Subject: six-axis robot arm for 240 kg

Hello,

We supply the builders of spot-welding and press-tending cells, who fit our equipment into their own lines. Their weld guns and body panels have outgrown the robots that we offer. We need a floor-standing six-axis industrial robot arm for 240 kg, 400 a year. Our customers will pay about €30,000 for the arm, without its control cabinet.

It should reach 2,674 mm from the swivel axis to the wrist's centre. The load's centre of mass lies up to 500 mm from that point and 270 mm off the tool's axis. We need 80°/s at the three main axes and 110°/s at the wrist, with a repeatability of 0.2 mm. The swivel must cover the full circle. The upper arm leans 70° forward and 50° back, and the forearm travels 200° against it. The wrist bends 115° and rolls 300° either way, and so does the tool's own twist.

Floors and lifting gear are planned for an arm of 990 kg. The steel floor plates have eight M20 threads, at ±326, ±225 mm and ±227, ±318 mm from the swivel axis. Tools use the screw and pin pattern of ISO 9409-1-125-6-M10. The cabinet gives 200 V three-phase, 7 kVA, and its two cables end in 48B and 24B rectangular plugs. Signals and air at 6 bar must get to the forearm for the tool.

The cells are dusty and wet: IP54 for the body, IP67 for forearm and wrist. Fitters must be able to change any motor in the cell with hand tools.

I understand that you turn, mill, weld, grind, cut gears, fold sheet, mould plastics and print in your own works, and buy from forges, die casters, extruders, foundries for iron and light metal, platers and hardening shops.

Regards

---

**What 240 kg at full stretch asks**

I set the swivel-to-shoulder offset at 300 mm and the lower arm at 1,210 mm, of which 1,192 count at 80°, where the shoulder stops. The wrist's centre lies 195 mm above and 1,167 mm ahead of the elbow, so 1,183 mm from it, and the three add up to 2,675 mm. With 1,148 mm ahead they would fall 18 mm short. I give the length to the forearm and not to the lower arm, since aluminium adds less weight than iron; it costs the elbow some 60 N m.

At 80° forward lean the load's centre is 2.88 m ahead of the shoulder: 240 × 9.81 × 2.88 = 6.8 kN m. I estimate 3.8 kN m for the arm's own weight, so the shoulder must hold about 10.6 kN m. At the elbow the load gives 240 × 9.81 × 1.68 = 4.0 kN m and the wrist, at an estimated 65 kg, another 0.7, so about 4.8 with the forearm. The wrist needs 240 × 9.81 × 0.5 = 1,180 N m in bend and roll, and 640 N m in twist.

**Balancing the shoulder within 990 kg**

A shoulder drive that holds 10.6 kN m alone needs more than twice the elbow's reducer, and it loads a 7 kVA supply just to stand still. A counterweight that gives 7.9 kN m at 0.6 m weighs 1,340 kg, more than the whole arm may. So I take a nitrogen spring. Its 55 mm rod at 10.5 MPa pushes with 25 kN when extended, and with about 35 kN when the arm leans right forward. Its lever about the shoulder is then 226 mm: 35 kN × 0.226 m = 7.9 kN m. At full stretch under 3 kN m is left for the drive, and I estimate 4.7 kN m for the worst lean with the loaded forearm stretched forward.

The spring could hang beside the arm. I put it inside, where the casting guards it. For that the lower arm flares to about 540 mm deep and narrows to 271 mm above the spring's pivot.

Now shoulder and elbow need nearly the same torque, and the price decides the rest: both get one cycloidal reducer, rated 4,900 N m and 12,250 to start and stop, at 235 to 1. One 5.5 kW motor serves all three main axes and one 2.5 kW motor all three wrist axes. The large motor holds 35 × 235 × 0.8 = 6,600 N m without a pause, and its 4,000 rpm allow 102°/s. Cycloidal reducers cost more than planetary ones, but their low backlash suits 0.2 mm at this reach, and their main bearings serve as the joints.

**Five castings of iron, two of aluminium**

At 400 a year I can spread a wooden pattern's cost but not a die's at these sizes. A welded lower arm would be many formed plates, to be relieved of stress before boring. So the seven large pieces are sand castings, with 1.5° of draft and 2 to 7 mm of stock on machined faces.

Base, turret, lower arm and the two wrist housings are ductile iron, which is stiff and cheap. Elbow and forearm are aluminium A356, heat-treated to T6, since the shoulder carries them at the lower arm's end. The wrist housings hang further out still, but the neck there is only 88 mm thick and takes up to 3,400 N m. The lower arm's wall is mostly 12 mm. At its slimmest, taken as an elliptical tube of 271 by 150 mm, the elbow drive's peak of 12,250 N m bends it with about 30 MPa.

**A full circle, and still a hard stop**

The cables must follow the swivel, so its reducer is hollow, with a steel tube up the middle. The motor stands 140 mm off the axis and drives through 17 and 95 teeth and then 40 to 1: 223.5 in all, and 105°/s at 3,910 rpm. Load and stretched arm have some 3,300 kg m², so the peak of 12,250 N m gives 3.7 rad/s², and 80°/s comes in under 0.4 s.

A fixed stop can't allow ±180°: a 62 mm dog against a 32 mm post at 262 mm radius loses about 10° on either side. So the dog tips a lever over onto a land before it meets it, which gives 183° each way. The lever takes 12,250 / 0.262 = 47 kN, and is made to bend in a crash and be renewed. Shoulder and elbow end on bought honeycomb buffers, 1° past the controller's limits.

**Three drives through one forearm**

Motors in the wrist would need leads past a joint that rolls, and two of them at 7.85 kg would add 180 N m at the elbow, which is more than the margin it has. I put all three at the elbow and drive through three concentric steel tubes. Two motors gear down 2 to 1 by spur wheels and the third drives directly. The reducers are 105, 61 and 121 to 1, and with a 15 to 27 bevel pair the overall ratios are 210, 220 and 121. The motors then give 130, 125 and 195°/s below 4,600 rpm.

The tilting housing is a fork round the wrist body's head. One cheek holds the bend reducer, and a ball bearing steadies the other. Sixteen M8 screws hold that reducer: 16 × 24 kN × 0.15 × 60 mm = 3,460 N m, against the drive's peak of 3,400. That is under 2% to spare on an assumed friction, so the share that the diamond pin beside them takes must be worked out before release. The fork's nose is waisted so that it passes the neck at 130°.

Gears are 16MnCr5, hobbed or milled and case-hardened; a gear shop grinds or laps the flanks. Shims set the mesh of the bevels. The tool flange is turned steel. Its 148 mm rim leaves 6.5 mm outside the M10 threads on the 125 mm circle.

**Leads, grease and sheet**

I run the harness outside the arm in a fabric sleeve, held by six folded straps, so that the castings need no cable passages beyond the turret. At the elbow its strap hangs outboard, so that the loop passes the lower arm. A bracket on the forearm carries the tool's socket and air union. A sheet-steel box behind the base takes the 48B and 24B connectors. Sheet pieces are laser cut and bent, which needs no tools of their own at this volume. The gear spaces have lip seals, O-rings and taper plugs.

**Building it, and getting at it**

The base gets the harness's lowest strap from beneath and is anchored, then come cable tube, swivel reducer, turret and lower arm. The spring goes in vented, is pinned, and is then charged. Elbow, forearm with its tubes, wrist and flange follow, then the rest of the harness. Diamond pins set the swivel's turret, the forearm and the wrist flanges round, and each joint has gauge holes for its zero. Each motor comes off with four screws. The brake comes off with it, so the arm must be held first, against its weight and against the spring, and the last wrist motor needs 300 mm behind it for its long coupling. Shoulder and elbow each need a bolt-on steel lock, tried under load, that holds the loaded arm even with the spring empty; for a wrist motor, the tool is first set down on a stand.

**What holds, and what doesn't**

- Payload and its centre: met at the wrist, with 1,337 N m against 1,180 and 720 against 640. Not shown at the elbow: only some 140 N m to spare is 3%, on estimated weights. These must be worked out from the model, and the forearm lightened if they come out higher. Missed at the shoulder in some poses: with the loaded forearm laid over backward, its drive holds an estimated 6.2 kN m. That is within the motor's 6.6 by just 6%, which the same weights must bear out, but above the reducer's 4.9 mean rating, so much moving there under load costs gear life. I must ask the buyer how much of a cycle runs there fully loaded: a mean above 4.9 needs a larger reducer, heavier and dearer.
- Reach: met, with the shoulder at its 80°: 300 + 1,210 × sin 80° + 1,183 = 2,675 mm.
- Speeds: met by the gearing, at 90°/s or more and 125°/s or more. Full torque and full speed don't come together, so loaded cycle times are to be tested.
- Travel: met. Swivel ±180°, shoulder 80° and 60°, elbow 228°, bend ±130°, both rolls ±360°. At full bend only about 3 mm lies between the cast skins, and only the controller's limit guards them: the wrist axes have no mechanical stops. Casting tolerances can use that gap up, so they must be added up, or the limit drawn in toward the 115° asked.
- Repeatability: to be tested. The wrist axes are coupled, and the controller must make up for it.
- Mass: missed. I estimate 1,031 kg, 4% over, which overloads lifting gear planned for 990. At least 41 kg must come out of the iron castings, and some more in case my estimate is low. Their stiffness must be worked out again, and the first arm weighed.
- Floor holes, tool pattern, plugs, tool signals and air: met. The flange's rim and its 40 mm centring bore aren't the standard's: I must ask the buyer whether any tool centres on those, for then the flange must change.
- 7 kVA: exceeded for moments, since raising the loaded forearm at 80°/s takes 4.8 × 1.4 / 0.8 = 8.4 kW. The buyer must say what the cabinet gives briefly; if no more, the controller must slow such moves. The mean is to be tested over a real cycle.
- IP54 and IP67: to be tested.
- Changing motors: not met until there are locks for shoulder and elbow. It must be checked that they fit wherever a dead motor leaves the arm. The whole harness is worse: its lowest strap is screwed from beneath, so the base must be lifted.
- Price: not costed, and to be added up against the €30,000 before release. Shared motors and reducers, iron castings and plain folded sheet serve it.

The model that follows has neither the lighter castings nor the locks yet. They, the open sums and the buyer's answers hold up its release.

design.py (build123d, millimetres) builds the pieces and their assembly, and ends with product, the parts list, where each made piece names the folder of its shop programs. Its other words: bodies: what moves as one, the first standing still; joins: how the copies of a body hold; joints: a tree, each at 0 in the pose drawn; stops: copies that meet at the end of a range; loops: pins that close a linkage; couples: gears, screws, belts and cables; followers: pushed along until they touch; cables: drawn only; order: each copy with the way it comes from, and how far; show: about six seconds of the product at work; stands: false if it is held, hung or bolted down; mounted: what a wall, door or bench holds; pushed: stays until it is moved on; part_of: the larger machine; yearly: how many are made in a year; spec: the ratings, loads, sizes and flows of such a product; drives: what moves each axis; tools: tool points with their payload. Part 1 of 5:

FILE: design.py
"""Six-axis industrial robot: 240 kg payload, 2674 mm reach, gas balancer inside the lower arm."""

import functools
import math
from collections import namedtuple

from build123d import *


# ---------------------------------------------------------------- axes and pose
SHOULDER_AHEAD, SHOULDER_HIGH = 300, 650
ARM_LONG, FOREARM_HIGH, FOREARM_LONG, WRIST_LONG = 1210, 195, 1167, 220  # reaches 2674 with the shoulder at its 80 degrees
SWIVEL, LEAN, DIP = 12.5, 15, 1.4  # base against turret; lower arm behind upright; forearm below level

BASE = Rot(0, 0, SWIVEL)  # every link faces -x, and its near side is -y
TURRET = Location()
J2 = (-SHOULDER_AHEAD, SHOULDER_HIGH)
ARM = Pos(J2[0], 0, J2[1]) * Rot(0, LEAN, 0)
J3 = (0, ARM_LONG)
ELBOW = ARM * Pos(0, 0, ARM_LONG) * Rot(0, -LEAN - DIP, 0)
FOREARM = ELBOW * Pos(0, 0, FOREARM_HIGH)
WRIST = FOREARM * Pos(-FOREARM_LONG, 0, 0)
CENTRE = (0, 0)

RUN_ON, POINT, JIG_POINT = 2, 140, 118  # pitches drilled past a thread; drill point angles
DRAFT, STOCK, DRAFTED_STOCK = 1.5, 3, 5  # of patterns and core boxes; machining stock, and where it is thickest on a face that has draft
EDGE = 1  # a rim that is faced and lies open to the hand has a cast chamfer, of which this much is left
# Machined features. side: where the tool comes from; at: places in the other two axes; floor and top lie along the tool.
Bore = namedtuple("Bore", "name side at d floor top cored lead keep", defaults=(0, 0, 0))  # cored: already open; keep: a spigot left standing
Holes = namedtuple("Holes", "name side at d top depth tap ream point frame", defaults=(False, False, POINT, Location()))  # tap: False, or the pitch; frame: of a slanted hole
Motor = namedtuple("Motor", "square spigot circle bolt flange body long cap shaft reach key plug plug_at lead fins", defaults=[()])
Reducer = namedtuple("Reducer", "long ring lip lip_deep bearing sun pins case")
Gland = namedtuple("Gland", "thread thread_long flats high nut_flats nut_thick cable")
Housing = namedtuple("Housing", "long wide high cut_out screws screw")
Sheet = namedtuple("Sheet", "path thick wide holes windows", defaults=((),))  # holes: leg, along it, across, d, pitch if tapped
PITCH = {3: 0.5, 4: 0.7, 5: 0.8, 6: 1, 8: 1.25, 10: 1.5, 12: 1.75, 16: 2, 20: 2.5, 24: 3}
CLEAR = {3: 3.4, 4: 4.5, 5: 5.5, 6: 6.6, 8: 9, 10: 11, 12: 13.5, 16: 17.5, 20: 22}
TIGHT, PUSH, LOOSE = 0.02, 0.01, 0.1  # of a bearing's pressed ring; of its other ring (H6); of the large reducers in their seats
DOWEL_D, DOWEL_LONG, DOWEL_PRESS, DOWEL_SLIP = 8, 20, 0.03, 0.03  # the hole that keeps a dowel is reamed so much under size, and those that go over a pair so much over
# A flange is centred by its spigot, and set round by one diamond pin, whose head is relieved toward the axis: its play, its lands, and its width across the relief
DOWEL_PLAY, DOWEL_LAND, DOWEL_WAIST = 0.02, 2.4, 6
# O-rings at the flanges: bore and cord. The other faces that hold grease are laid in anaerobic sealant
O_RINGS = {"J1 case seal": (384, 2), "J1 carrier seal": (280, 2.5), "Main case seal": (284, 2), "Carrier seal": (84, 3), "Wrist case seal": (160, 2), "J6 case seal": (120, 2), "Main motor seal": (114, 1.5), "Wrist motor seal": (95, 1.5)}
GROOVE_WIDE, GROOVE_SUNK = 1.35, 0.75  # in cords
OUTPUT_SEAL = (140, 155, 10)  # lip seals in the noses of the J4 and J5 reducers, running on their carriers
# Crash buffers of the elbow and the shoulder: long, wide, thick. Each is a pre-crushed aluminium honeycomb between a steel back and a urethane face, and gives way at an even 40 MPa.
# They meet their lugs OVERRUN degrees past the controller's limits
BUFFER, SHOULDER_BUFFER, BUFFER_WEB, BUFFER_SCREWS, OVERRUN = (60, 40, 36), (80, 46, 46), 4, [(-16, -12), (-16, 12)], 1
J2_FORWARD, J2_BACK, J3_FOLD, J3_RAISE = 80, 60, 78, 150  # from upright; from square to the lower arm


def shaft_seat(d):
    """Radius of an m5 seat for a bearing's bore."""
    return (d + {17: 0.012, 30: 0.016}.get(d, TIGHT)) / 2


def bore_seat(d):
    """Radius of an N7 seat for a bearing's outer ring."""
    return (d - TIGHT) / 2


def push_seat(d):
    """Radius of an H6 seat for an outer ring whose inner ring is the pressed one."""
    return (d + PUSH) / 2


def ring(radius, angles, about=CENTRE):
    return [(about[0] + radius * math.cos(math.radians(a)), about[1] + radius * math.sin(math.radians(a))) for a in angles]


def evenly(count, first=0):
    return [first + 360 * k / count for k in range(count)]


def tapped(name, side, at, size, top, depth):
    return Holes(name, side, at, size, top, depth, PITCH[size])


def clear(name, side, at, size, top, depth):
    return Holes(name, side, at, CLEAR[size], top, depth)


def dowels(side, at, top, depth=DOWEL_LONG / 2 + 1, d=DOWEL_D):
    return Holes("dowels", side, at, d, top, depth, ream=True)


def dowel_seats(side, at, top, depth=DOWEL_LONG / 2 + 1, d=DOWEL_D):
    return dowels(side, at, top, depth, d - DOWEL_PRESS)


def radial(angle, about=CENTRE):
    """A frame on an axis along y, whose x points outward at this angle from +x toward +z."""
    return Pos(about[0], 0, about[1]) * Rot(0, -angle, 0)


def zero_hole(side, at, top, frame=Location()):
    """Each joint has one of these on either link. A gauge with two pins enters both only at the joint's zero"""
    return Holes("zeroing hole", side, [at], 6, top, 7, ream=True, point=JIG_POINT, frame=frame)


def buffer_seats(pad, angles, radius, end, about=CENTRE):
    """The two flanks of a horn, set back so that the faces of its buffers lie at these angles."""
    return [radial(a, about) * Pos(radius, end - pad[1] / 2, 0) * Rot(turn, 0, 0) * Pos(0, 0, -pad[2]) for a, turn in zip(angles, (180, 0))]


def horn(pad, seats, spread=0):
    """The outline in x and z between two buffer seats, or so much beyond each."""
    return [(q.X, q.Z) for seat, way in zip(seats, (1, -1)) for x in (-way, way) for q in [(seat * Pos(x * pad[0] / 2, 0, spread)).position]]


def horn_zero_hole(pad, seats, y, about=CENTRE):
    """In the middle of the horn's outer face."""
    a, b = sorted(horn(pad, seats), key=lambda p: math.dist(p, about))[2:]
    x, z = (a[0] + b[0]) / 2 - about[0], (a[1] + b[1]) / 2 - about[1]
    return zero_hole("+X", (y, 0), math.hypot(x, z), radial(math.degrees(math.atan2(z, x)), about))


def buffer_holes(seats):
    return [Holes("buffer screws", "+Z", BUFFER_SCREWS, 5, 0, 10, PITCH[5], point=JIG_POINT, frame=seat) for seat in seats]


def port(side, at, top, long, fitting="Grease plug", way=8):
    """M10 x 1 for a plug or nipple, and the way from it to the grease."""
    return [Holes(fitting, side, [at], 10, top, 10, 1), Holes("grease way", side, [at], way, top, long)]


def recess(seal, side, at, top, cored, wide=1):
    """Room for an O-ring, so many cords wide, which the flange squeezes by a quarter."""
    bore, cord = O_RINGS[seal]
    return Bore(seal, side, at, bore + 2 * wide * cord, top - int(side[0] + "1") * GROOVE_SUNK * cord, top, cored)


def sealed_seat(name, side, at, d, floor, top, cored, seal):
    """A spigot's seat, with an O-ring that fills four fifths of its mouth."""
    mouth = recess(seal, side, at, top, cored, GROOVE_WIDE)
    return [mouth, Bore(name, side, at, d, floor, mouth.floor, cored, 0.5)]


def turned(point, angle):
    """A point (x, z) turned about y."""
    a = math.radians(angle)
    return point[0] * math.cos(a) + point[1] * math.sin(a), point[1] * math.cos(a) - point[0] * math.sin(a)


def around(points, about):
    return [(about[0] + a, about[1] + b, *radius) for a, b, *radius in points]


def oblong_holes(long, wide):
    return [(a * long / 2, b * wide / 2) for a in (-1, 1) for b in (-1, 1)]


def spun_by(points, angle):
    return [turned(p, -angle) for p in points]


# ---------------------------------------------------------------- motors and reducers, bought
BIG = Motor(square=176, spigot=114.3, circle=200, bolt=12, flange=18, body=240, long=270, cap=124, shaft=35, reach=65, key=(10, 8, 45), plug=58, plug_at=(24, 0), lead=21, fins=(-32, -20, 20, 32))
SMALL = Motor(square=100, spigot=95, circle=115, bolt=8, flange=12, body=170, long=205, cap=88, shaft=22, reach=45, key=(6, 6, 28), plug=40, plug_at=(17, 0), lead=13)
SPIGOT_HIGH, KEY_FROM, KEY_PROUD = 4, 13, 0.4  # the key stands proud by this share of its height
SIGNAL_PLUG, SIGNAL_AT, SOCKET_HIGH, PLUG_LONG = 16, (-23, 0), 12, 40

# z runs from the carrier's face into the unit; case: its outside as (radius, z)
J1_UNIT = Reducer(112, 176, 182, 32, 14, 68, 44, [(197, 6), (197, 23), (233, 23), (233, 83), (192, 83), (192, 95), (184, 95), (184, 112)])
MAIN_UNIT = Reducer(110, 130, 121, 20, 15, 16, 40, [(142, 8), (142, 71), (162.5, 71), (162.5, 85), (142, 85), (142, 97), (134.5, 97), (134.5, 110)])
J4_UNIT = Reducer(94, 72, 70, 18, 10, 27, 36, [(81, 3, 0.5), (81, 17), (87, 21), (87, 65), (91, 69), (113, 69), (113, 82), (80, 82), (80, 94)])
J5_UNIT = Reducer(62, 71, 70, 18, 8, 11, 30, [(80, 7, 1), (80, 40), (100, 40), (100, 52), (78, 52), (76, 68)])
J6_UNIT = Reducer(67, 54, 56, 14, 8, 11, 30, [(67, 2.5), (67, 16), (70, 19), (70, 43), (60, 43), (60, 67)])
J1_RATIO, MAIN_RATIO, J4_RATIO, J5_RATIO, J6_RATIO = 40, 235, 105, 61, 121
THROW = 1.2  # of the cranks
MAIN_MOTOR_OFF, SUN_SEAT = 45, 63  # from either face of the main reducer to its motor's flange, and to the seat of its input gear's screw
CLUSTERS = (90, -30, -150)
CARRIER_BIG = ring(85, [c + a for c in CLUSTERS for a in (-10.5, 10.5)])
CARRIER_SMALL = ring(111, [c + 8.7 * (k - 3.5) for c in CLUSTERS for k in range(8)])
MAIN_CASE_BOLTS = ring(152, evenly(18, 10))

# ---------------------------------------------------------------- base
FOOT_R, FOOT_HALF, FOOT_TOP, PAD_TOP, DRUM_R, DRUM_TOP = 435, 362, 27, 40, 233, 202
UNDERSIDE = 3  # the foot plate stands on eight pads
FLOOR_BOLT_LONG, FLOOR_WASHER = 70, 8
FLOOR_BOLTS = [(sx * a, sy * b) for sx in (-1, 1) for sy in (-1, 1) for a, b in ((326, 225), (227, 318))]
FOOT_HOLES = [(x, sy * 346) for sy in (-1, 1) for x in (-66, -22, 22, 66)]
# Four M20 eyebolts (DIN 580: 860 kg each at 45 degrees) lift the robot, with the arm leaning right back and folded, on slings to a hook above it
LIFTING_HOLES = [((a[0] + b[0]) / 2, (a[1] + b[1]) / 2) for a, b in zip(FLOOR_BOLTS[::2], FLOOR_BOLTS[1::2])]
NOSE_FRONT, NOSE_HALF, NOSE_TOP, TAIL_BACK, TAIL_HALF, TAIL_TOP = -470, 123, 174, 400, 172, 186
J1_FACE, J1_CASE_BOLTS = 285, ring(215, evenly(16, 11.25))
TUBE_FLOOR, TUBE_D, TUBE_SCREWS = 150, 80, ring(51, evenly(6))
COVER_SCREWS = [(x, y) for x in (-454, -292) for y in (-112, 112)]
BOX_SCREWS, BASE_EARTH = [(y, z) for y in (-158, 158) for z in (45, 150)], (-158, 112)
# The swivel stop is a lever in the slot behind the drum. The dog tips it over onto a land, meets its upright flank, and so turns 183 degrees each way.
# It then lies on the slot's end, with its tip still in the dog's way, and is renewed
STOP_SLOT, STOP_SLOT_HALF, STOP_AT, STOP_SWING, STOP_CHEEK = (238, 293), 130, (0, 45), 19, 18
STOP_GUIDE, STOP_PAD_HALF, STOP_PAD_TOP = 52, 18, 64  # between two milled pads, which stand proud of the cast cheeks and slope at the top to lead the lever in
STOP_PADS = [(cheek, (sum(STOP_SLOT) - way * STOP_GUIDE) / 2, way) for cheek, way in zip(STOP_SLOT, (1, -1))]  # cheek, milled face, the way it looks
STOP_WIDE, STOP_THICK, STOP_LAND, STOP_NECK, STOP_LONG = 50, 48, (35, 75), (16, 185), 232  # land, neck and tip are measured from the pivot
STOP_PIN_D, STOP_PIN_LONG = 25, TAIL_BACK - STOP_SLOT[0] + STOP_CHEEK - 4
PLATE_THICK, BASE_PLATE, BASE_PLATE_TURN, BASE_PAD = 6, 132, -28, 101  # the strap under the cable tube hangs on two pads
LONG_PLATE, SHORT_PLATE = (116, 175, -52, [(x, y) for x in (-46, 46) for y in (20, 65)]), (116, 112, -20, [(-46, 38), (46, 38)])  # wide, long, strap, screws
BASE_PLATE_SCREWS = spun_by([(BASE_PLATE + y, x) for x, y in SHORT_PLATE[3]], BASE_PLATE_TURN)
DRUM_PORT = (0, 184)
BASE_JIG = [
    tapped("accessory holes", "+Z", FOOT_HOLES, 8, FOOT_TOP, 28),
    tapped("cover screws", "+Z", COVER_SCREWS, 6, NOSE_TOP, 14),
    tapped("box screws", "+X", BOX_SCREWS, 8, TAIL_BACK, 18),
    tapped("earth screw", "+X", [BASE_EARTH], 6, TAIL_BACK, 10),
    Holes("stop pin", "+X", [STOP_AT], STOP_PIN_D, TAIL_BACK, STOP_PIN_LONG, point=JIG_POINT),
    *port("-Y", DRUM_PORT, -DRUM_R - 3, 48),
    zero_hole("+Y", DRUM_PORT, DRUM_R + 1),
]
BASE_CUTS = [
    Bore("feet", "-Z", FLOOR_BOLTS, 84, 0, -STOCK),
    Bore("plate pads", "-Z", BASE_PLATE_SCREWS, 26, BASE_PAD, BASE_PAD - STOCK),
    tapped("plate screws", "-Z", BASE_PLATE_SCREWS, 8, BASE_PAD, 14),
    Bore("reducer face", "+Z", [CENTRE], 474, DRUM_TOP, DRUM_TOP + STOCK, 376),
    *sealed_seat("reducer seat", "+Z", [CENTRE], 384 + LOOSE, 170, DRUM_TOP, 376, "J1 case seal"),
    Bore("tube face", "+Z", [CENTRE], 126, TUBE_FLOOR, TUBE_FLOOR + STOCK, 72),
    Bore("tube seat", "+Z", [CENTRE], TUBE_D + 0.04, 132, TUBE_FLOOR, 72, 1),
    Bore("washer seats", "+Z", FLOOR_BOLTS + LIFTING_HOLES, 58, PAD_TOP, PAD_TOP + STOCK),
    tapped("lifting eyes", "+Z", LIFTING_HOLES, 20, PAD_TOP, 42),
    clear("floor bolts", "+Z", FLOOR_BOLTS, 20, PAD_TOP, 41),
    tapped("reducer bolts", "+Z", J1_CASE_BOLTS, 16, DRUM_TOP, 34),
    tapped("tube screws", "+Z", TUBE_SCREWS, 6, TUBE_FLOOR, 10),
]

# ---------------------------------------------------------------- turret
DECK_R, DECK_LOW, DECK_TOP, LUG_TOP = 297, 305, 374, 343  # the deck falls from its top to both sides by the draft
BOLT_SEAT, TUBE_SEAL_TOP, J1_DOWEL = 367, 350, ring(165, [0])
J1_MODULE, J1_WHEEL, J1_PINION = 2.5, 95, 17
J1_MOTOR, J1_MOTOR_FACE = (0, J1_MODULE * (J1_WHEEL + J1_PINION) / 2), 410
POCKET_BOLTS = ring(165, (60, 120))  # under the swivel motor
TURRET_BOLTS = ring(165, [a for a in range(-165, 46, 15) if a]) + POCKET_BOLTS
GEAR_SCREWS, SUN_PROUD = ring(59, evenly(6)), 9
TOWER_FACE, TOWER_R, TOWER_BACK, ARCH_BACK = -16, 181, 210, 10
J2_FACE, SEAL_FACE = 59, TOWER_FACE + 2
J2_MOTOR_FACE = J2_FACE + MAIN_MOTOR_OFF
EYE, EYE_R, EYE_WIDE, BALANCER_Y, EAR_FACE = (J2[0] - 70, J2[1] - 222), 60, 56, -208, -274
FORK_PLAY, FORK_PAD, FORK_SET_BACK = 3.5, 58, 2  # a side, for the flanges of the eye spacers; the pads that they lie on stand proud of the cast cheeks
FORK_NEAR, FORK_FAR = BALANCER_Y - EYE_WIDE / 2 - FORK_PLAY, BALANCER_Y + EYE_WIDE / 2 + FORK_PLAY
PIN_D, PIN_LONG, PIN_HEAD, PIN_HEAD_HIGH, PIN_SCREWS = 40, 112, 68, 10, ring(27, evenly(6, 30))
LOWER_SEAT, UPPER_SEAT = -256, -268
TURRET_FORK = Bore("cheeks of the fork", "-Y", [EYE], FORK_PAD + 4, FORK_FAR, FORK_NEAR)  # faced through the pin's bore, in its set-up
DOG, DOG_AT, DOG_PLATE_SCREWS = (44, 62, 68), (-262, 0), [(-290, 46), (-308, -10), (-285, -130)]
DOG_SCREWS, DOG_DOWELS, DOG_DOWEL, DOG_DOWEL_IN = ring(14, (90, 270)), ring(14, (0, 180)), (10, 45), 16  # the dowels take the shear
FRONT_LUG, REAR_LUG, LUG_BACK = 205, 24, 30  # angles about the shoulder of the two faces that stop the lower arm
J2_HORN = (REAR_LUG + J2_BACK + OVERRUN, FRONT_LUG - J2_FORWARD - OVERRUN)
STRAP_SCREWS = [(x, y) for x in (-50, 50) for y in (-22, 22)]
ARCH_STRAP, ARCH_TILT = (114, 626), -48
ARCH_SCREWS = [tuple(map(sum, zip(ARCH_STRAP, turned(p, ARCH_TILT)))) for p in STRAP_SCREWS]
ARCH_HOLES = ring(318, (9, 17, 24), (-10, 390)) + ring(285, (24, 31), (-10, 390)) + ring(262, (11,), (-10, 390)) + ring(235, (10,), (-10, 390))
J2_PHASE = 45  # puts one motor bolt between the two big bolts of a cluster
J2_MOTOR_BOLTS = ring(BIG.circle / 2, evenly(4, 45), J2)
J2_BIG = around(spun_by(CARRIER_BIG, J2_PHASE), J2)
J2_SMALL = [p for p in around(spun_by(CARRIER_SMALL, J2_PHASE), J2) if min(math.dist(p, q) for q in J2_MOTOR_BOLTS) > 17]
J2_WALL = J2_FACE + 25
DECK_HOLES = [(-75, -308), (198, -270)]
DECK_TOOLING, BELLY_DRAIN = [(150, 165), (205, -90)], (-270, 376)
RISER_PLATE, RISER_AT = (-116, 60, 80), 505  # from, to, high: it holds the harness where that leaves the cable tube
RISER_SCREWS = [(RISER_PLATE[0] + 13, RISER_AT + z) for z in (-26, 26)]
CLIP_D, CLIP_WIDE, CLIP_BAND, CLIP_OFF, CLIP_TAB = 28, 15, 2.5, 23, 2  # the clip for the shoulder motor's leads, on the cowl
CLIP_AT = radial(17, J2) * Pos(TOWER_R, 0, 0) * Rot(0, 0, DRAFT) * Pos(0, 140, 0) * Rot(0, 90, 0)
SEAL_EGG = ((134, CENTRE), (32, J1_MOTOR))  # the J1 carrier's O-ring goes round gear and pinion, inside the bolts
TURRET_JIG = [
    Holes("tooling holes", "+Z", DECK_TOOLING, 6.6, DECK_TOP, 30),
    tapped("accessory holes", "+Z", DECK_HOLES, 8, LUG_TOP + 1, 43),
    tapped("accessory holes", "-Y", ARCH_HOLES, 8, TOWER_FACE, 30),
    tapped("strap screws", "-Y", ARCH_SCREWS, 6, TOWER_FACE, 14),
    tapped("riser plate screws", "+Y", RISER_SCREWS, 8, ARCH_BACK, 30),
    Holes("clip screw", "+Z", [CENTRE], 6, 0, 20, PITCH[6], point=JIG_POINT, frame=CLIP_AT),  # through the wall
    Holes("drain of the belly", "-Y", [BELLY_DRAIN], 6.6, TOWER_FACE, 24),
    Holes("transport lock", "-Y", [(-488, 502)], 24, TOWER_FACE, 46),
    *port("+Z", (90, -28), DECK_TOP - 0.5, 24),
    zero_hole("+Y", (0, 318), DECK_R - 1),
    zero_hole("+X", (60, 0), TOWER_R - 1, radial(sum(J2_HORN) / 2, J2)),
]
SEAL_LAND = Bore("land for the J2 seal", "-Y", [J2], 342, SEAL_FACE, TOWER_FACE, 330)
TURRET_CUTS = [
    Bore("carrier seat", "-Z", [CENTRE], 364 + LOOSE, J1_FACE, J1_FACE - 4, 254, 1),
    clear("carrier bolts", "-Z", TURRET_BOLTS, 16, J1_FACE, 85),
    dowel_seats("-Z", J1_DOWEL, J1_FACE),
    Bore("pinion pocket", "-Z", [J1_MOTOR], 54, 325, J1_FACE, 46),
    tapped("dog plate screws", "-Z", DOG_PLATE_SCREWS, 10, DECK_LOW, 22),
    tapped("dog screws", "-Z", around(DOG_SCREWS, DOG_AT), 16, DECK_LOW, 28),
    dowel_seats("-Z", around(DOG_DOWELS, DOG_AT), DECK_LOW, DOG_DOWEL_IN + 1, DOG_DOWEL[0]),
    Bore("seal seat", "-Z", [CENTRE], 100, TUBE_SEAL_TOP, TUBE_SEAL_TOP - 10, 90, 0.5),
    Bore("J1 motor face", "+Z", [J1_MOTOR], 150, J1_MOTOR_FACE, J1_MOTOR_FACE + STOCK, 106),
    Bore("J1 motor pads", "+Z", ring(BIG.circle / 2, evenly(4, 45), J1_MOTOR), 40, J1_MOTOR_FACE, J1_MOTOR_FACE + STOCK),
    *sealed_seat("J1 motor seat", "+Z", [J1_MOTOR], BIG.spigot + 0.03, J1_MOTOR_FACE - 6, J1_MOTOR_FACE, 106, "Main motor seal"),
    Bore("bolt pockets", "+Z", POCKET_BOLTS, 26, BOLT_SEAT, J1_MOTOR_FACE),
    Bore("spot faces", "+Z", [p for p in TURRET_BOLTS if p not in POCKET_BOLTS], 28, BOLT_SEAT, DECK_TOP),
    tapped("J1 motor bolts", "+Z", ring(BIG.circle / 2, evenly(4, 45), J1_MOTOR), 12, J1_MOTOR_FACE, 22),
    Bore("J2 carrier seat", "-Y", [J2], 242 + LOOSE, J2_FACE, J2_FACE - 4, 70, 1),
    recess("Carrier seal", "-Y", [J2], J2_FACE, 70),
    Bore("pin head seat", "-Y", [EYE], PIN_HEAD + 0.6, LOWER_SEAT, EAR_FACE, 34),
    Bore("pin bore", "-Y", [EYE], PIN_D, LOWER_SEAT + PIN_LONG + 2, LOWER_SEAT, 34, 1),
    tapped("pin screws", "-Y", around(PIN_SCREWS, EYE), 6, LOWER_SEAT, 12),
    Bore("J2 motor face", "+Y", [J2], 256, J2_MOTOR_FACE, J2_MOTOR_FACE + STOCK, 70),
    *sealed_seat("J2 motor seat", "+Y", [J2], BIG.spigot + 0.03, J2_MOTOR_FACE - 6, J2_MOTOR_FACE, 70, "Main motor seal"),
    Bore("big counterbores", "+Y", J2_BIG, 26, J2_WALL, J2_MOTOR_FACE),
    Bore("small counterbores", "+Y", J2_SMALL, 18, J2_WALL, J2_MOTOR_FACE),
    clear("big carrier bolts", "+Y", J2_BIG, 16, J2_WALL, 26),
    clear("small carrier bolts", "+Y", J2_SMALL, 10, J2_WALL, 26),
    tapped("J2 motor bolts", "+Y", J2_MOTOR_BOLTS, 12, J2_MOTOR_FACE, 22),
]

# ---------------------------------------------------------------- lower arm
# rows: z along the arm, front, back, near side, far side, and how full the near front corner is
ARM_ROWS = [(-60, -240, 256, -278, -50, 0.73), (60, -275, 240, -284, -48, 0.73), (140, -307, 230, -286, -46, 0.73), (205, -314, 222, -287, -56, 0.73), (260, -296, 216, -287, -94, 0.73),
            (315, -267, 212, -287, -119, 0.73), (400, -233, 205, -287, -121, 0.75), (500, -194, 198, -287, -122, 0.78), (630, -157, 189, -287, -124, 0.82), (770, -129, 178, -287, -130, 0.86),
            (880, -111, 170, -286, -135, 0.9), (970, -109, 162, -285, -135, 0.93), (1060, -122, 155, -283, -135, 0.97), (1130, -146, 150, -282, -136, 1), (1200, -160, 146, -282, -137, 1),
            (1250, -153, 135, -282, -138, 1), (1300, -112, 100, -282, -138, 1)]
ARM_WIDEST, ARM_FULL, ARM_WALL, ARM_ROOM_END = (25, -190), (0.95, 0.87), 12, 1110  # fullness of the back corners, and of the far front one
HUB_R, HUB_FACE, HUB_BACK = 176, J2_FACE - 85, -100
HOOD_EDGE, HOOD_SLOPE = 75, 20  # the hood's rim crosses the arm's centre line this high, and falls to the back
HEAD_R, HEAD_BACK, J3_FACE, HEAD_SEAT, HEAD_SLOPE = 161, -108, -165, -190, 13.5
PIVOT, PAD_FACE = (70, 820), -290
ARM_FORK = TURRET_FORK._replace(at=[PIVOT])
LOW_PLATE, LOW_TILT, HIGH_PLATE, HIGH_TILT = (-18, 436), -11, (8, 1000), -2
LOW_SCREWS = around([turned(p, LOW_TILT) for p in LONG_PLATE[3]], LOW_PLATE)
HIGH_SCREWS = around([turned(p, HIGH_TILT) for p in SHORT_PLATE[3]], HIGH_PLATE)
ARM_TOOLING = [(60, 330), (40, 700), (80, 930)]
HUB_PORT, HEAD_PORT, ARM_EARTH = (-70, 90), (30, ARM_LONG + 15), (85, 435)
# Two horns on the far side carry a buffer on each flank, and swing between the lugs of turret and elbow
FOLD_LUG, RAISE_LUG, ELBOW_LUG_FACE = 181, 87, -127  # angles about the elbow
J3_HORN = (FOLD_LUG + J3_FOLD + OVERRUN, RAISE_LUG + 360 - J3_RAISE - OVERRUN)
J2_HORN_R, J3_HORN_R, J2_HORN_END, J3_HORN_END = 245, 205, LUG_BACK, -87
J2_BUFFERS, J3_BUFFERS = buffer_seats(SHOULDER_BUFFER, J2_HORN, J2_HORN_R, J2_HORN_END), buffer_seats(BUFFER, J3_HORN, J3_HORN_R, J3_HORN_END, J3)
ARM_JIG = [
    Holes("tooling holes", "-Y", [(122, 97), *ARM_TOOLING], 6.6, -290, 40),
    Holes("tooling holes", "+Y", ARM_TOOLING, 6.6, -112, 45),
    tapped("accessory holes", "-Y", [(-112, -92)], 8, HUB_BACK - 6, 12),
    Holes("drain", "+Y", [(-215, 150)], 8, -46, 58),
    *port("-Z", (0, -66), 2 - HUB_R, 44),
    *buffer_holes(J2_BUFFERS + J3_BUFFERS),
    horn_zero_hole(SHOULDER_BUFFER, J2_BUFFERS, 6), horn_zero_hole(BUFFER, J3_BUFFERS, -100, J3),
]
ARM_CUTS = [
    Bore("hub face", "+Y", [CENTRE], 2 * HUB_R + 6, HUB_FACE, HUB_FACE + STOCK, 276),
    *sealed_seat("reducer seat", "+Y", [CENTRE], 284 + LOOSE, HUB_FACE - 28, HUB_FACE, 276, "Main case seal"),
    tapped("J2 case bolts", "+Y", MAIN_CASE_BOLTS, 10, HUB_FACE, 20),
    Bore("head rim", "+Y", [J3], 2 * HEAD_R + 6, HEAD_BACK, HEAD_BACK + STOCK, 290),
    Bore("J3 carrier seat", "+Y", [J3], 242 + LOOSE, J3_FACE, J3_FACE + 4, 0, 1),
    recess("Carrier seal", "+Y", [J3], J3_FACE, 0),  # it also leads the grease from the port into the carrier's bore
    Bore("big spot faces", "-Y", around(CARRIER_BIG, J3), 28, HEAD_SEAT, HEAD_SEAT - STOCK),
    Bore("small spot faces", "-Y", around(CARRIER_SMALL, J3), 19, HEAD_SEAT, HEAD_SEAT - STOCK),
    clear("big carrier bolts", "-Y", around(CARRIER_BIG, J3), 16, HEAD_SEAT, 26),
    clear("small carrier bolts", "-Y", around(CARRIER_SMALL, J3), 10, HEAD_SEAT, 26),
    *port("-Y", HEAD_PORT, HEAD_SEAT, 25),
    *port("-Y", HUB_PORT, HUB_BACK - 5, 25),
    Bore("pin head seat", "-Y", [PIVOT], PIN_HEAD + 0.6, UPPER_SEAT, -292, 34),
    Bore("pin bore", "-Y", [PIVOT], PIN_D, UPPER_SEAT + PIN_LONG + 2, UPPER_SEAT, 34, 1),
    tapped("pin screws", "-Y", around(PIN_SCREWS, PIVOT), 6, UPPER_SEAT, 12),
    Bore("plate pads", "-Y", [*LOW_SCREWS, *HIGH_SCREWS, ARM_EARTH], 40, PAD_FACE, PAD_FACE - STOCK),
    tapped("plate screws", "-Y", LOW_SCREWS + HIGH_SCREWS, 8, PAD_FACE, 14),
    tapped("earth screw", "-Y", [ARM_EARTH], 6, PAD_FACE, 13),
]

# ---------------------------------------------------------------- balancer
EYE_IN_ARM = turned((EYE[0] - J2[0], EYE[1] - J2[1]), -LEAN)
BALANCER_LONG = math.dist(EYE_IN_ARM, PIVOT)
BALANCER_TILT = math.degrees(math.atan2(PIVOT[0] - EYE_IN_ARM[0], PIVOT[1] - EYE_IN_ARM[1]))
BALANCER = ARM * Pos(EYE_IN_ARM[0], BALANCER_Y, EYE_IN_ARM[1]) * Rot(0, BALANCER_TILT, 0)  # z up the rod from the eye
ROD_D, BARREL_D, BARREL_BORE, BARREL_FROM, STROKE_IN, STROKE_OUT, EYE_NECK = 55, 84, 72, 444, 245, 5, 88  # on its forward buffer the arm has pushed the rod in by 216
# The gas spring comes vented, and is pinned in with its rod free to slide. It is then charged, and later gauged or bled, by its valve, through the window in the arm
CHARGE, VALVE_PORT = 10.5, Holes("valve", "-Y", [(0, BARREL_FROM + 12)], 10, 1 - BARREL_D / 2, 10, 1)  # MPa

# ---------------------------------------------------------------- elbow and forearm
J3_FLANGE, J3_MOTOR_FACE = J3_FACE + 85, J3_FACE + MAIN_UNIT.long + MAIN_MOTOR_OFF
CASE_FRONT, CASE_BACK, LOBE_HALF, ELBOW_PARTING = -173, -55, 56, -53
WRIST_MODULE, WRIST_WHEEL, WRIST_PINION = 2, 70, 35
MOTOR_OFF = WRIST_MODULE * (WRIST_WHEEL + WRIST_PINION) / 2
J4_MOTOR, J5_MOTOR, J6_MOTOR = (MOTOR_OFF, FOREARM_HIGH), (0, FOREARM_HIGH + MOTOR_OFF), (0, FOREARM_HIGH)
WRIST_MOTOR_BOLTS = [p for m in (J4_MOTOR, J5_MOTOR, J6_MOTOR) for p in ring(SMALL.circle / 2, evenly(4, 45), m)]
FOREARM_BOLTS, J4_CASE_BOLTS = ring(111, evenly(16)), ring(103, evenly(12, 15))
FOREARM_DOWEL, J4_CASE_DOWEL = ring(111, [326.25]), ring(103, [0])
PACK_D, PACK_SCREWS_AT, J4_ZERO = 100, ring(56, evenly(4, 45)), Rot(33.75, 0, 0)  # the cartridge of the wrist wheels
GUARD_FRONT, GUARD_NEAR, GUARD_FAR = -246, -58, 36
LOBE_NEAR, LOBE_TOP = -58, Pos(0, ELBOW_PARTING, J5_MOTOR[1] + LOBE_HALF + 2) * Rot(-DRAFT, 0, 0)  # the top of the J5 lobe has the pattern's draft
ELBOW_PLATE_X, ELBOW_PLATE_SCREWS, STAY_SCREW, ELBOW_NIPPLE = -112, [(-145, 18), (-145, 80)], (-160, 345), ((-148, 259), -112)
J3_NIPPLE = ((-84, ELBOW_PARTING), -176)
TOP_CASE_BOLT = max(MAIN_CASE_BOLTS, key=lambda p: p[1])  # its hole comes out beside the J6 motor
ELBOW_TOOLING = [(130, 128), (195, 110), (195, 50), (255, 70)]
ELBOW_JIG = [
    Holes("tooling holes", "-Y", ELBOW_TOOLING, 6.6, -74, 22),
    tapped("accessory holes", "-X", [(y, z) for y in (-14, 18) for z in (-5, -32)] + [(-44, 34), (-10, 34)], 8, GUARD_FRONT - 3, 12),
    Holes("plate screws", "+Z", ELBOW_PLATE_SCREWS, 8, 0, 13, PITCH[8], point=JIG_POINT, frame=LOBE_TOP),
    tapped("stay screw", "-Y", [STAY_SCREW], 6, LOBE_NEAR, 11),
    *port("-Y", *ELBOW_NIPPLE, 76, "Grease nipple"),
    *port("-Z", *J3_NIPPLE, 72, "Grease nipple"),
    zero_hole("+X", (-64, 0), 169, radial(sum(J3_HORN) / 2)),
]
ELBOW_CUTS = [
    Bore("reducer face", "-Y", [CENTRE], 340, J3_FLANGE, J3_FLANGE - STOCK, 274),
    *sealed_seat("reducer seat", "-Y", [CENTRE], 284 + LOOSE, J3_FLANGE + 14, J3_FLANGE, 274, "Main case seal"),
    tapped("J3 case bolts", "-Y", [p for p in MAIN_CASE_BOLTS if p != TOP_CASE_BOLT], 10, J3_FLANGE, 24),
    tapped("J3 case bolt, through", "-Y", [TOP_CASE_BOLT], 10, J3_FLANGE, 32),
    Bore("J3 motor face", "+Y", [CENTRE], 236, J3_MOTOR_FACE, J3_MOTOR_FACE + STOCK, 106),
    *sealed_seat("J3 motor seat", "+Y", [CENTRE], BIG.spigot + 0.03, J3_MOTOR_FACE - 6, J3_MOTOR_FACE, 106, "Main motor seal"),
    *port("+Y", (0, -100), J3_MOTOR_FACE, 36),
    *port("+Y", (-110, FOREARM_HIGH), MOTOR_OFF + LOBE_HALF, 18),
    tapped("J3 motor bolts", "+Y", ring(BIG.circle / 2, evenly(4, 45)), 12, J3_MOTOR_FACE, 21),
    Bore("forearm face", "-X", [J6_MOTOR], 258, CASE_FRONT, CASE_FRONT - DRAFTED_STOCK - 2, 156),
    *sealed_seat("forearm seat", "-X", [J6_MOTOR], 160.04, CASE_FRONT + 10, CASE_FRONT, 155, "Wrist case seal"),
    tapped("forearm bolts", "-X", around(FOREARM_BOLTS, J6_MOTOR), 10, CASE_FRONT, 34),  # two open into the gear case, and their bolts are set in sealant
    dowel_seats("-X", around(FOREARM_DOWEL, J6_MOTOR), CASE_FRONT),
    Bore("motor faces", "+X", [J4_MOTOR, J5_MOTOR, J6_MOTOR], 104, CASE_BACK, CASE_BACK + STOCK, 86),
    Bore("motor pads", "+X", WRIST_MOTOR_BOLTS, 20, CASE_BACK, CASE_BACK + STOCK),
    *sealed_seat("motor seats", "+X", [J4_MOTOR, J5_MOTOR, J6_MOTOR], SMALL.spigot + 0.03, CASE_BACK - 6, CASE_BACK, 86, "Wrist motor seal"),
    tapped("motor bolts", "+X", WRIST_MOTOR_BOLTS, 8, CASE_BACK, 16),
]
J4_FACE = 206  # behind the wrist centre
FOREARM_FRONT, FRONT_FLANGE, REAR_FLANGE = J4_FACE + 82 - FOREARM_LONG, 15, 25
FLANGE_FLATS = 222  # two flats on the front flange let it into the vise
BRACKET_AT, BRACKET_FACE, BRACKET_PITCH = (-280, 0), 86, 25  # pad on the far side, for the tool's signals and air
BRACKET_SCREWS = around(ring(BRACKET_PITCH, (0, 180)), BRACKET_AT)
FOREARM_DRAIN = (CASE_FRONT - 48, 0)  # opened with the forearm upright, it shows whether a seal has let grease by
FOREARM_CUTS = [
    Bore("rear face", "+X", [CENTRE], 254, CASE_FRONT, CASE_FRONT + 8 + STOCK, 0, 0, 160),
    Bore("spigot end", "+X", [CENTRE], 168, CASE_FRONT + 8, CASE_FRONT + 8 + STOCK, PACK_D - 8),
    Bore("cartridge seat", "+X", [CENTRE], PACK_D, CASE_FRONT - 27, CASE_FRONT + 8, PACK_D - 8, 1),
    tapped("cartridge screws", "+X", PACK_SCREWS_AT, 6, CASE_FRONT + 8, 16),
    dowels("+X", FOREARM_DOWEL, CASE_FRONT, REAR_FLANGE + 2),
    clear("rear bolts", "+X", FOREARM_BOLTS, 10, CASE_FRONT, REAR_FLANGE + 1),
    Bore("front face", "-X", [CENTRE], 232, FOREARM_FRONT, FOREARM_FRONT - STOCK, 152),
    *sealed_seat("reducer seat", "-X", [CENTRE], 160.04, FOREARM_FRONT + 14, FOREARM_FRONT, 152, "Wrist case seal"),
    clear("front bolts", "-X", J4_CASE_BOLTS, 8, FOREARM_FRONT, FRONT_FLANGE + 1),
    dowel_seats("-X", J4_CASE_DOWEL, FOREARM_FRONT),
    tapped("bracket screws", "+Y", BRACKET_SCREWS, 6, BRACKET_FACE, 13),
    *port("+Y", FOREARM_DRAIN, BRACKET_FACE, 22),
    zero_hole("+Y", (FOREARM_FRONT + FRONT_FLANGE / 2, 0), 114, J4_ZERO),
]
# The backs of both flanges are faced for the washers of their screws, which press the aluminium with 150 MPa (M10 at 32 kN, M8 at 20 kN)
FOREARM_BACKS = [Bore("back of the rear flange", "-X", [CENTRE], 260, CASE_FRONT - REAR_FLANGE, CASE_FRONT - REAR_FLANGE - 5, keep=200),
                 Bore("back of the front flange", "+X", [CENTRE], 240, FOREARM_FRONT + FRONT_FLANGE, FOREARM_FRONT + FRONT_FLANGE + 5, keep=189)]

# ---------------------------------------------------------------- wrist
NECK_R, NECK_FLANGE, NECK_BOLTS = 44, 182, ring(62, [a for a in evenly(16) if a % 180])
NECK_SEAT = J4_FACE - 12.1  # it leaves the neck bearing's ring 0.1 of end play, so that the flange seats on the carrier and not on the ring
TEE_R, TEE_END, TEE_FLANGE, J5_FACE = 50, -52, 46, 72
SUPPORT_BEARING, SUPPORT_SEAL = (50, 80, 16), (50, 80, 7)  # bore, outside, width: both lie in one seat in the head's near end
TEE_ROW, TEE_FIRST, TEE_STEP = 8, 52.5, 15  # the J5 carrier's bolts stand in two rows, from either side of the neck's root round toward the fork's nose
TEE_BOLTS = ring(60, [s * (TEE_FIRST + TEE_STEP * k) for s in (-1, 1) for k in range(TEE_ROW)])
CHEEK_NEAR, CHEEK_FAR, CHEEK_R, J5_CASE_BOLTS = J5_FACE + 7, J5_FACE + 40, 104, ring(90, evenly(12, 15))
OVAL_R, OVAL_LONG, OVAL_BACK, OVAL_FLOOR, OVAL_FACE, COVER_THICK = 74, 80, -55, -67, -98, 8
OVAL_SCREWS = ring(67, (-90, -54, -18, 18, 54, 90)) + [(-OVAL_LONG / 2, 67), (-OVAL_LONG / 2, -67)] + ring(67, (90, 126, 162, 198, 234, 270), (-OVAL_LONG, 0))
SPUR_TEETH, BEVEL_MODULE, MITRE_TEETH, CROWN_TEETH = 46, 3, 15, 27
CROSS_AXES = [CENTRE, (-WRIST_MODULE * SPUR_TEETH, 0)]
CARTRIDGE_SCREWS, CARTRIDGE_FLANGE = ring(30.5, evenly(4, 45)), 5
J6_FACE, NOSE_FACE, NOSE_HALF_WIDE = -203, -160, 73
J6_CASE_BOLTS = ring(78, [c + a for c in evenly(4, 45) for a in (-10, 10)])
TOOL_CIRCLE, TOOL_BOLT, TOOL_DOWEL = 125, 10, 10
TOOL_WALL = 6.5  # outside the tool's threads and pin hole, so that they don't spread under load; for it the rim stands a little proud of the reducer
FLANGE_D, FLANGE_THICK, FLANGE_BOLTS = TOOL_CIRCLE + TOOL_BOLT + 2 * TOOL_WALL, 19, ring(38, evenly(6))
FLANGE_BOLT, FLANGE_SUNK, J6_PHASE = 12, 12.5, 30  # the phase puts the reducer's cranks between these bolts
NECK_DOWEL, TEE_DOWEL, FLANGE_DOWEL = ring(62, [0]), ring(60, [0]), ring(30, [90])  # they take what the bolts' friction doesn't
TEE_DOWEL_SUNK = 4  # this pin goes in deeper, so that the fork's cheek slides over it
FITTINGS, FITTINGS_TOP = [(-122, -77), (-101, -77)], 72
BODY_JIG = [dowel_seats("+X", NECK_DOWEL, J4_FACE), dowel_seats("+Y", TEE_DOWEL, J5_FACE, DOWEL_LONG / 2 + 1 + TEE_DOWEL_SUNK), *port("+Z", CENTRE, TEE_R, 21), *port("-Z", CENTRE, -TEE_R, 21),
            zero_hole("+Y", (J4_FACE - 12, 0), 73, J4_ZERO), zero_hole("+Z", (0, 60), 83)]
DRIVER_PORTS = ring(60, (135, 225))  # in the oval case's floor: turning the fork brings one over each bolt of the J5 carrier, for a straight driver
TILT_JIG = [*port("+Z", FITTINGS[0], FITTINGS_TOP, 32, "Grease nipple"), *port("+Z", FITTINGS[1], FITTINGS_TOP, 18), *port("+Y", (-120, 0), CHEEK_FAR - 5, 83, way=8.5),
            Holes("Grease plug", "-Y", DRIVER_PORTS, 10, OVAL_FLOOR - STOCK, 17, 1), zero_hole("+Z", (0, 96), CHEEK_R - 2), zero_hole("+Z", (-150, 0), NOSE_HALF_WIDE)]
FLANGE_JIG = [dowel_seats("-Z", FLANGE_DOWEL, 2), Holes("tool dowel", "+Z", ring(TOOL_CIRCLE / 2, [90]), TOOL_DOWEL, FLANGE_THICK, 12, ream=True), zero_hole("-Y", (0, FLANGE_THICK / 2), -FLANGE_D / 2)]

BODY_CUTS = [
    Bore("neck face", "+X", [CENTRE], 152, J4_FACE, J4_FACE + DRAFTED_STOCK, 51),
    Bore("rear bearing seat", "+X", [CENTRE], 62 + PUSH, NECK_SEAT, J4_FACE, 51, 0.5),
    Bore("relief", "+X", [CENTRE], 56, 94, J4_FACE - 12, 51),
    Bore("front bearing seat", "+X", [CENTRE], 55 + PUSH, 81, 94, 51),  # this bearing floats
    clear("neck bolts", "+X", NECK_BOLTS, 8, J4_FACE, 25),
    Bore("flange face", "+Y", [CENTRE], 172, J5_FACE + 3, J5_FACE + 3 + DRAFTED_STOCK, 84),
    Bore("carrier seat", "+Y", [CENTRE], 140.04, J5_FACE, J5_FACE + 3, 84, 0.5),
    Bore("room for the crown gear", "+Y", [CENTRE], 89, 13, J5_FACE, 84),
    clear("carrier bolts", "+Y", TEE_BOLTS, 8, J5_FACE, 27),
    Bore("head end", "-Y", [CENTRE], 106, TEE_END, TEE_END - DRAFTED_STOCK, 62),
    Bore("spot faces", "-Y", TEE_BOLTS, 15, TEE_FLANGE, TEE_FLANGE - DRAFTED_STOCK),
    Bore("support bearing seat", "-Y", [CENTRE], SUPPORT_BEARING[1] - TIGHT, TEE_END + SUPPORT_SEAL[2] + SUPPORT_BEARING[2], TEE_END, 62, 0.5),
]
NECK_BACK = Bore("back of the neck flange", "-X", [CENTRE], 152, NECK_FLANGE, NECK_FLANGE - 6, keep=108)  # for the heads of its bolts
TILT_CUTS = [
    Bore("reducer face", "+Y", [CENTRE], 212, CHEEK_FAR, CHEEK_FAR + DRAFTED_STOCK, 152),
    *sealed_seat("reducer seat", "+Y", [CENTRE], 160.04, CHEEK_NEAR - 1, CHEEK_FAR, 152, "Wrist case seal"),
    tapped("J5 case bolts", "+Y", J5_CASE_BOLTS, 8, CHEEK_FAR, 16),
    Bore("cover face", "-Y", [CENTRE, (-OVAL_LONG / 2, 0), (-OVAL_LONG, 0)], 158, OVAL_FACE, OVAL_FACE - DRAFTED_STOCK, 110),
    Bore("room for the front spur", "-Y", CROSS_AXES[1:], 100, OVAL_FLOOR - 7, OVAL_FACE, 92),
    Bore("cartridge faces", "-Y", CROSS_AXES, 76, OVAL_FLOOR, OVAL_FLOOR - STOCK, 44),
    Bore("rear cartridge seat", "-Y", CROSS_AXES[:1], 50.02, OVAL_BACK + 1, OVAL_FLOOR, 44, 0.5),
    Bore("front cartridge seat", "-Y", CROSS_AXES[1:], 50.02, -5, OVAL_FLOOR, 44, 0.5),
    tapped("cartridge screws", "-Y", [p for a in CROSS_AXES for p in around(CARTRIDGE_SCREWS, a)], 5, OVAL_FLOOR, 6.5),
    tapped("cover screws", "-Y", OVAL_SCREWS, 5, OVAL_FACE, 11),
    Bore("J6 face", "-X", [CENTRE], 216, NOSE_FACE, NOSE_FACE - DRAFTED_STOCK, 112),
    *sealed_seat("J6 seat", "-X", [CENTRE], 120.04, NOSE_FACE + 26, NOSE_FACE, 112, "J6 case seal"),
    tapped("J6 case bolts", "-X", J6_CASE_BOLTS, 8, NOSE_FACE, 16),
]
COVER_CUTS = [
    Bore("counterbores", "+Z", OVAL_SCREWS, 10, COVER_THICK - 4, COVER_THICK),
    clear("screws", "+Z", OVAL_SCREWS, 5, COVER_THICK - 4, 5),
    tapped("clamp holes", "+Z", [(-63, -43), (-63, 43)], 6, COVER_THICK, 4),
]
FLANGE_CUTS = [
    Bore("counterbores", "+Z", FLANGE_BOLTS, 22, FLANGE_THICK - FLANGE_SUNK, FLANGE_THICK),
    clear("carrier bolts", "+Z", FLANGE_BOLTS, FLANGE_BOLT, FLANGE_THICK - FLANGE_SUNK, 7),
    tapped("tool bolts, 92 and 125 mm circles", "+Z", ring(46, evenly(6, 30)) + ring(TOOL_CIRCLE / 2, evenly(6)), TOOL_BOLT, FLANGE_THICK, 11),  # blind, so that no bolt reaches the reducer
]

# ---------------------------------------------------------------- turned pieces: (radius, z, chamfer), up the outside and down the bore
BACKLASH, SLIDE, SHIM = 0.05, 0.1, 0.5  # of a tooth; of a hexagon in its socket; behind a bevel gear, chosen to set its mesh
J4_HEX, J5_HEX, J6_HEX, HEX_LONG = 53, 27, 14, 30
INPUT_SLIDE = {J4_HEX: 0.24, J6_HEX: 0.15}  # of the hexagons on the reducers' input gears, which their maker holds less closely
# The J6 shaft runs through the J5 shaft, out of one greased case and into the other. A sealing ring beside the needles at each end keeps the forearm dry
NEEDLES, SHAFT_SEAL, NEEDLE_SEAT, CLIP_WASHER = 12, (17, 23, 3), 16, (17.1, 26, 1)
FLANGE = [(56.02, 0, 0.5), (FLANGE_D / 2, 0, 0.5), (FLANGE_D / 2, FLANGE_THICK, 1), (20, FLANGE_THICK, 1), (20, 11), (0, 11), (0, 2), (56.02, 2)]
CABLE_TUBE = [(35, -14, 2), (40, -14, 1), (40, 0), (60, 0, 0.5), (60, 8, 0.5), (40, 8), (40, 222, 1.5), (35, 222, 2)]
TUBE_BUSH = [(34, -5, 1), (39.5, -5, 0.5), (39.5, 0), (35.04, 0), (35.04, 20, 1), (32.5, 20, 1), (32.5, 1)]  # pressed into each mouth, it keeps the sleeve off the steel
CENTRE_GEAR = [(68.04, 0, 0.5), (J1_MODULE * (J1_WHEEL + 2) / 2, 0, 1), (J1_MODULE * (J1_WHEEL + 2) / 2, 24, 1), (bore_seat(100), 24, 0.5), (bore_seat(100), 14), (46, 14), (46, 3), (68.04, 3)]
SWIVEL_PINION = [(9, 0, 0.5), (J1_MODULE * (J1_PINION + 2) / 2, 0, 1), (J1_MODULE * (J1_PINION + 2) / 2, 26), (17.5, 26), (17.5, 46), (26, 46), (26, 112, 1), (17.5, 112, 1), (17.5, 55), (5.5, 55), (5.5, 10.5), (9, 10.5)]
PIVOT_PIN = [(0, -PIN_LONG), (PIN_D / 2 - 0.01, -PIN_LONG, 1.5), (PIN_D / 2 - 0.01, 0), (PIN_HEAD / 2, 0, 0.5), (PIN_HEAD / 2, PIN_HEAD_HIGH, 1), (0, PIN_HEAD_HIGH)]
WHEEL_R, PINION_R, SPUR_R = (WRIST_MODULE * (z + 2) / 2 for z in (WRIST_WHEEL, WRIST_PINION, SPUR_TEETH))
J4_WHEEL_AT, J5_WHEEL_AT, COUPLING_AT, HUB_OFF = -266, -302, -338, 8  # along the forearm; a hub's distance from its motor
# The J4 wheel runs on two bearings 60 apart, which bear on either side of a land in a screwed steel cartridge; the J5 wheel runs in it on two that are 134 apart
J4_SEATS, J5_SEATS, PACK_FLANGE = (34, 94), (36, 168), 6
PACK_CARTRIDGE = [(push_seat(90), 0, 0.5), (63, 0, 0.5), (63, PACK_FLANGE, 0.5), (PACK_D / 2 - 0.015, PACK_FLANGE), (PACK_D / 2 - 0.015, 73, 1), (push_seat(85), 73, 0.5), (push_seat(85), 60), (39.5, 60), (39.5, 13), (push_seat(90), 13)]
J4_WHEEL = [(push_seat(42), 0, 0.5), (shaft_seat(60), 0, 5), (shaft_seat(60), 47), (32.2, 47, 0.3), (32.2, 93), (shaft_seat(65), J4_SEATS[1]), (shaft_seat(65), 107), (36, 107, 0.5), (36, 124), (WHEEL_R, 124, 0.5), (WHEEL_R, 142, 0.5),
            (push_seat(55), 142, 0.5), (push_seat(55), 132), (24.5, 132), (24.5, 129), (19.5, 129), (19.5, 7), (push_seat(42), 7)]
J5_WHEEL = [(bore_seat(23), 0, 0.3), (shaft_seat(30), 0, 2.5), (shaft_seat(30), 43), (16.8, 43, 0.3), (16.8, 166), (shaft_seat(35), J5_SEATS[1]), (shaft_seat(35), 178), (20.5, 178, 0.5), (20.5, 184), (WHEEL_R, 184, 0.5), (WHEEL_R, 202, 0.5),
            (20, 202, 0.5), (20, 193), (10, 193), (10, NEEDLE_SEAT), (bore_seat(23), NEEDLE_SEAT)]
J4_PINION_LONG, J5_PINION_LONG, PINION_WIDE, SHAFT_END = 80, 56, 20, SMALL.reach - HUB_OFF + 0.5
J4_PINION, J5_PINION = ([(11, 0, 0.5), (20, 0, 0.5), (20, n - PINION_WIDE), (PINION_R, n - PINION_WIDE, 0.5), (PINION_R, n, 0.5), (15, n, 0.5), (15, SHAFT_END), (11, SHAFT_END)]
                        for n in (J4_PINION_LONG, J5_PINION_LONG))
# The coupling reaches through both wheels to a needle bearing in the J5 wheel; a cone leads it into the seal. The J6 tube is then so short that it would whirl only at 8000 rpm
COUPLING = [(0, 0), (8.1, 0, 2), (8.1, 31), (8.5, 34), (8.5, 56), (9, 56), (9, 232), (17, 232, 1), (17, 275, 0.5), (SMALL.shaft / 2, 275, 0.5), (SMALL.shaft / 2, 237), (0, 237)]
SET_SCREW = tapped("set screw", "-X", [(0, 258)], 6, -17, 8)  # of the coupling
SPUR = [(7, 0), (SPUR_R, 0, 0.5), (SPUR_R, 13, 0.5), (11, 13), (11, 19, 0.5), (7, 19)]
CARTRIDGE = [(push_seat(35), 0, 0.5), (36, 0, 0.5), (36, CARTRIDGE_FLANGE, 0.5), (25, CARTRIDGE_FLANGE), (25, 43, 1), (push_seat(35), 43, 0.5), (push_seat(35), 33), (15.5, 33), (15.5, 10), (push_seat(35), 10)]
CROSS_LONG, CROSS_HEXES = 74.4, ((0, 19), (61.4, 74.4))
CROSS_SHAFT = [(0, 0), (shaft_seat(17), 0, 1), (shaft_seat(17), CROSS_LONG, 1), (0, CROSS_LONG)]
STUB_HEXES = ((16.3, 29 - SHIM), (252, 282))
STUB_SHAFT = [(0, 16.3), (8.5, 16.3, 1), (8.5, 44), (9, 44), (9, 229.5), (8.5, 229.5), (8.5, 282, 2.5), (0, 282)]  # its seal goes on over a fitting sleeve
EYE_SPACER = [(20.02, 0, 0.3), (36, 0, 0.5), (36, 3, 0.3), (24, 3), (24, 11.4, 0.5), (20.02, 11.4, 0.3)]  # its flange takes the eye's side thrust
CROSS_SPACER = [(8.55, 0), (11, 0), (11, 23, 0.3), (8.55, 23, 0.3)]  # between the inner rings, so that the end screws don't load the balls
STOP_PIN = [(0, 0), (STOP_PIN_D / 2 - 0.1, 0, 1), (STOP_PIN_D / 2 - 0.1, STOP_PIN_LONG, 1), (0, STOP_PIN_LONG)]
LEVER_BUSH_D, LEVER_BUSH_LONG, LEVER_FLANGE_D, LEVER_FLANGE = 28, 20, 35, 1.5  # one in each side of the stop lever; their flanges guide it between the pads
LEVER_BUSH = [(STOP_PIN_D / 2, -LEVER_FLANGE, 1), (LEVER_FLANGE_D / 2, -LEVER_FLANGE), (LEVER_FLANGE_D / 2, 0), (LEVER_BUSH_D / 2 + 0.02, 0), (LEVER_BUSH_D / 2 + 0.02, LEVER_BUSH_LONG, 0.6), (STOP_PIN_D / 2, LEVER_BUSH_LONG)]
# circlip grooves, DIN 471: diameter, from, to
J4_GROOVE, J5_GROOVE, BEVEL_GROOVE, STUB_GROOVE = (57, J4_SEATS[0] - 2.15, J4_SEATS[0]), (28.6, J5_SEATS[0] - 1.6, J5_SEATS[0]), (28.6, 210, 211.6), (16.2, 247.1, 248.2)
CIRCLIPS = {60: (J4_GROOVE, 2, 7.4, 5.8, 2.5, 5, 7), 30: (J5_GROOVE, 1.5, 5, 3.5, 2, 4, 4.2), 17: (STUB_GROOVE, 1, 3.8, 2.3, 1.7, 3.4, 3.3)}  # thick, lug, back, plier hole, lug width, gap
# drive tubes: outside, hexagon (the bore), from and to behind the wrist centre
J4_TUBE, J5_TUBE, J6_TUBE = (65, J4_HEX, 305.5, FOREARM_LONG - 238.5), (35, J5_HEX, 216.5, FOREARM_LONG - 272.5), (20, J6_HEX, 252.5, FOREARM_LONG - 308)
TUBE_LEAD = 1.5  # cone in each mouth

# straight bevels with stub teeth, apex at z = 0
ADDENDUM, DEDENDUM, MITRE_TOE, MITRE_BACK, BEVEL_TOE = 0.8, 1.05, 16, 29, 31.5


def heel(teeth, mate, height):
    """A point of the back cone, so many modules above the pitch line."""
    cone = math.atan2(teeth, mate)
    return BEVEL_MODULE * (teeth / 2 + height * math.cos(cone)), BEVEL_MODULE * (mate / 2 - height * math.sin(cone))


def bevel_rim(teeth, mate, toe):
    tip = heel(teeth, mate, ADDENDUM)
    return [(tip[0] * toe / tip[1], toe), tip, heel(teeth, mate, -DEDENDUM - 0.4)]


MITRE = [(7, MITRE_TOE), *(rim := bevel_rim(MITRE_TEETH, MITRE_TEETH, MITRE_TOE)), (14.2, rim[-1][1]), (14.2, MITRE_BACK - SHIM, 0.3), (7, MITRE_BACK - SHIM)]  # its ground back is a race of the thrust bearing
CROWN = [(29.5, 15.5), *(rim := bevel_rim(CROWN_TEETH, MITRE_TEETH, 15.5)), (rim[-1][0], 32, 0.5), (15, 32), (15, 40 - SHIM, 0.5), (7, 40 - SHIM), (7, 27), (29.5, 27)]
BEVEL_HEX = (216, 246)
BEVEL_PINION = [(bore_seat(23), BEVEL_TOE, 0.3), *(rim := bevel_rim(MITRE_TEETH, CROWN_TEETH, BEVEL_TOE)), (rim[-1][0], 82), (shaft_seat(35), 82), (shaft_seat(35), 92), (17.2, 93), (17.2, 194),
                (shaft_seat(30), 194), (shaft_seat(30), 246, 2.5), (bore_seat(23), 246, 0.3), (bore_seat(23), BEVEL_HEX[1] - NEEDLE_SEAT), (10, BEVEL_HEX[1] - NEEDLE_SEAT), (10, BEVEL_TOE + NEEDLES), (bore_seat(23), BEVEL_TOE + NEEDLES)]

# ---------------------------------------------------------------- sheet metal: the path is the middle of the sheet in x and z
SLEEVE_D = 68
STRAP = Sheet([(-58, 1), (-39, 1), (-39, 55), (-25, 69), (25, 69), (39, 55), (39, 1), (58, 1)], 2, 70, [(0, 8, y, CLEAR[6], 0) for y in (-22, 22)] + [(6, 11, y, CLEAR[6], 0) for y in (-22, 22)])
LINER = Sheet([(-35.5, 2), (-35.5, 53.6), (-23.6, 65.5), (23.6, 65.5), (35.5, 53.6), (35.5, 2)], 5, STRAP.wide + 6, [])  # grips the sleeve, and keeps it off the strap's edges
UNION_THREAD, UNION_AT, UNION_PITCH, AIR_INLET, TOOL_LEAD, AIR_HOSE = 20, 36, 20, (210, 135), 8, 10  # bulkhead fittings for the tool's signals and air
BRACKET = Sheet([(16, 2), (-28, 2), (-28, 62)], 4, 76, [(0, 16, y, CLEAR[6], 0) for y in (-BRACKET_PITCH, BRACKET_PITCH)] + [(1, UNION_AT, y, UNION_THREAD + 0.3, 0) for y in (-UNION_PITCH, UNION_PITCH)])
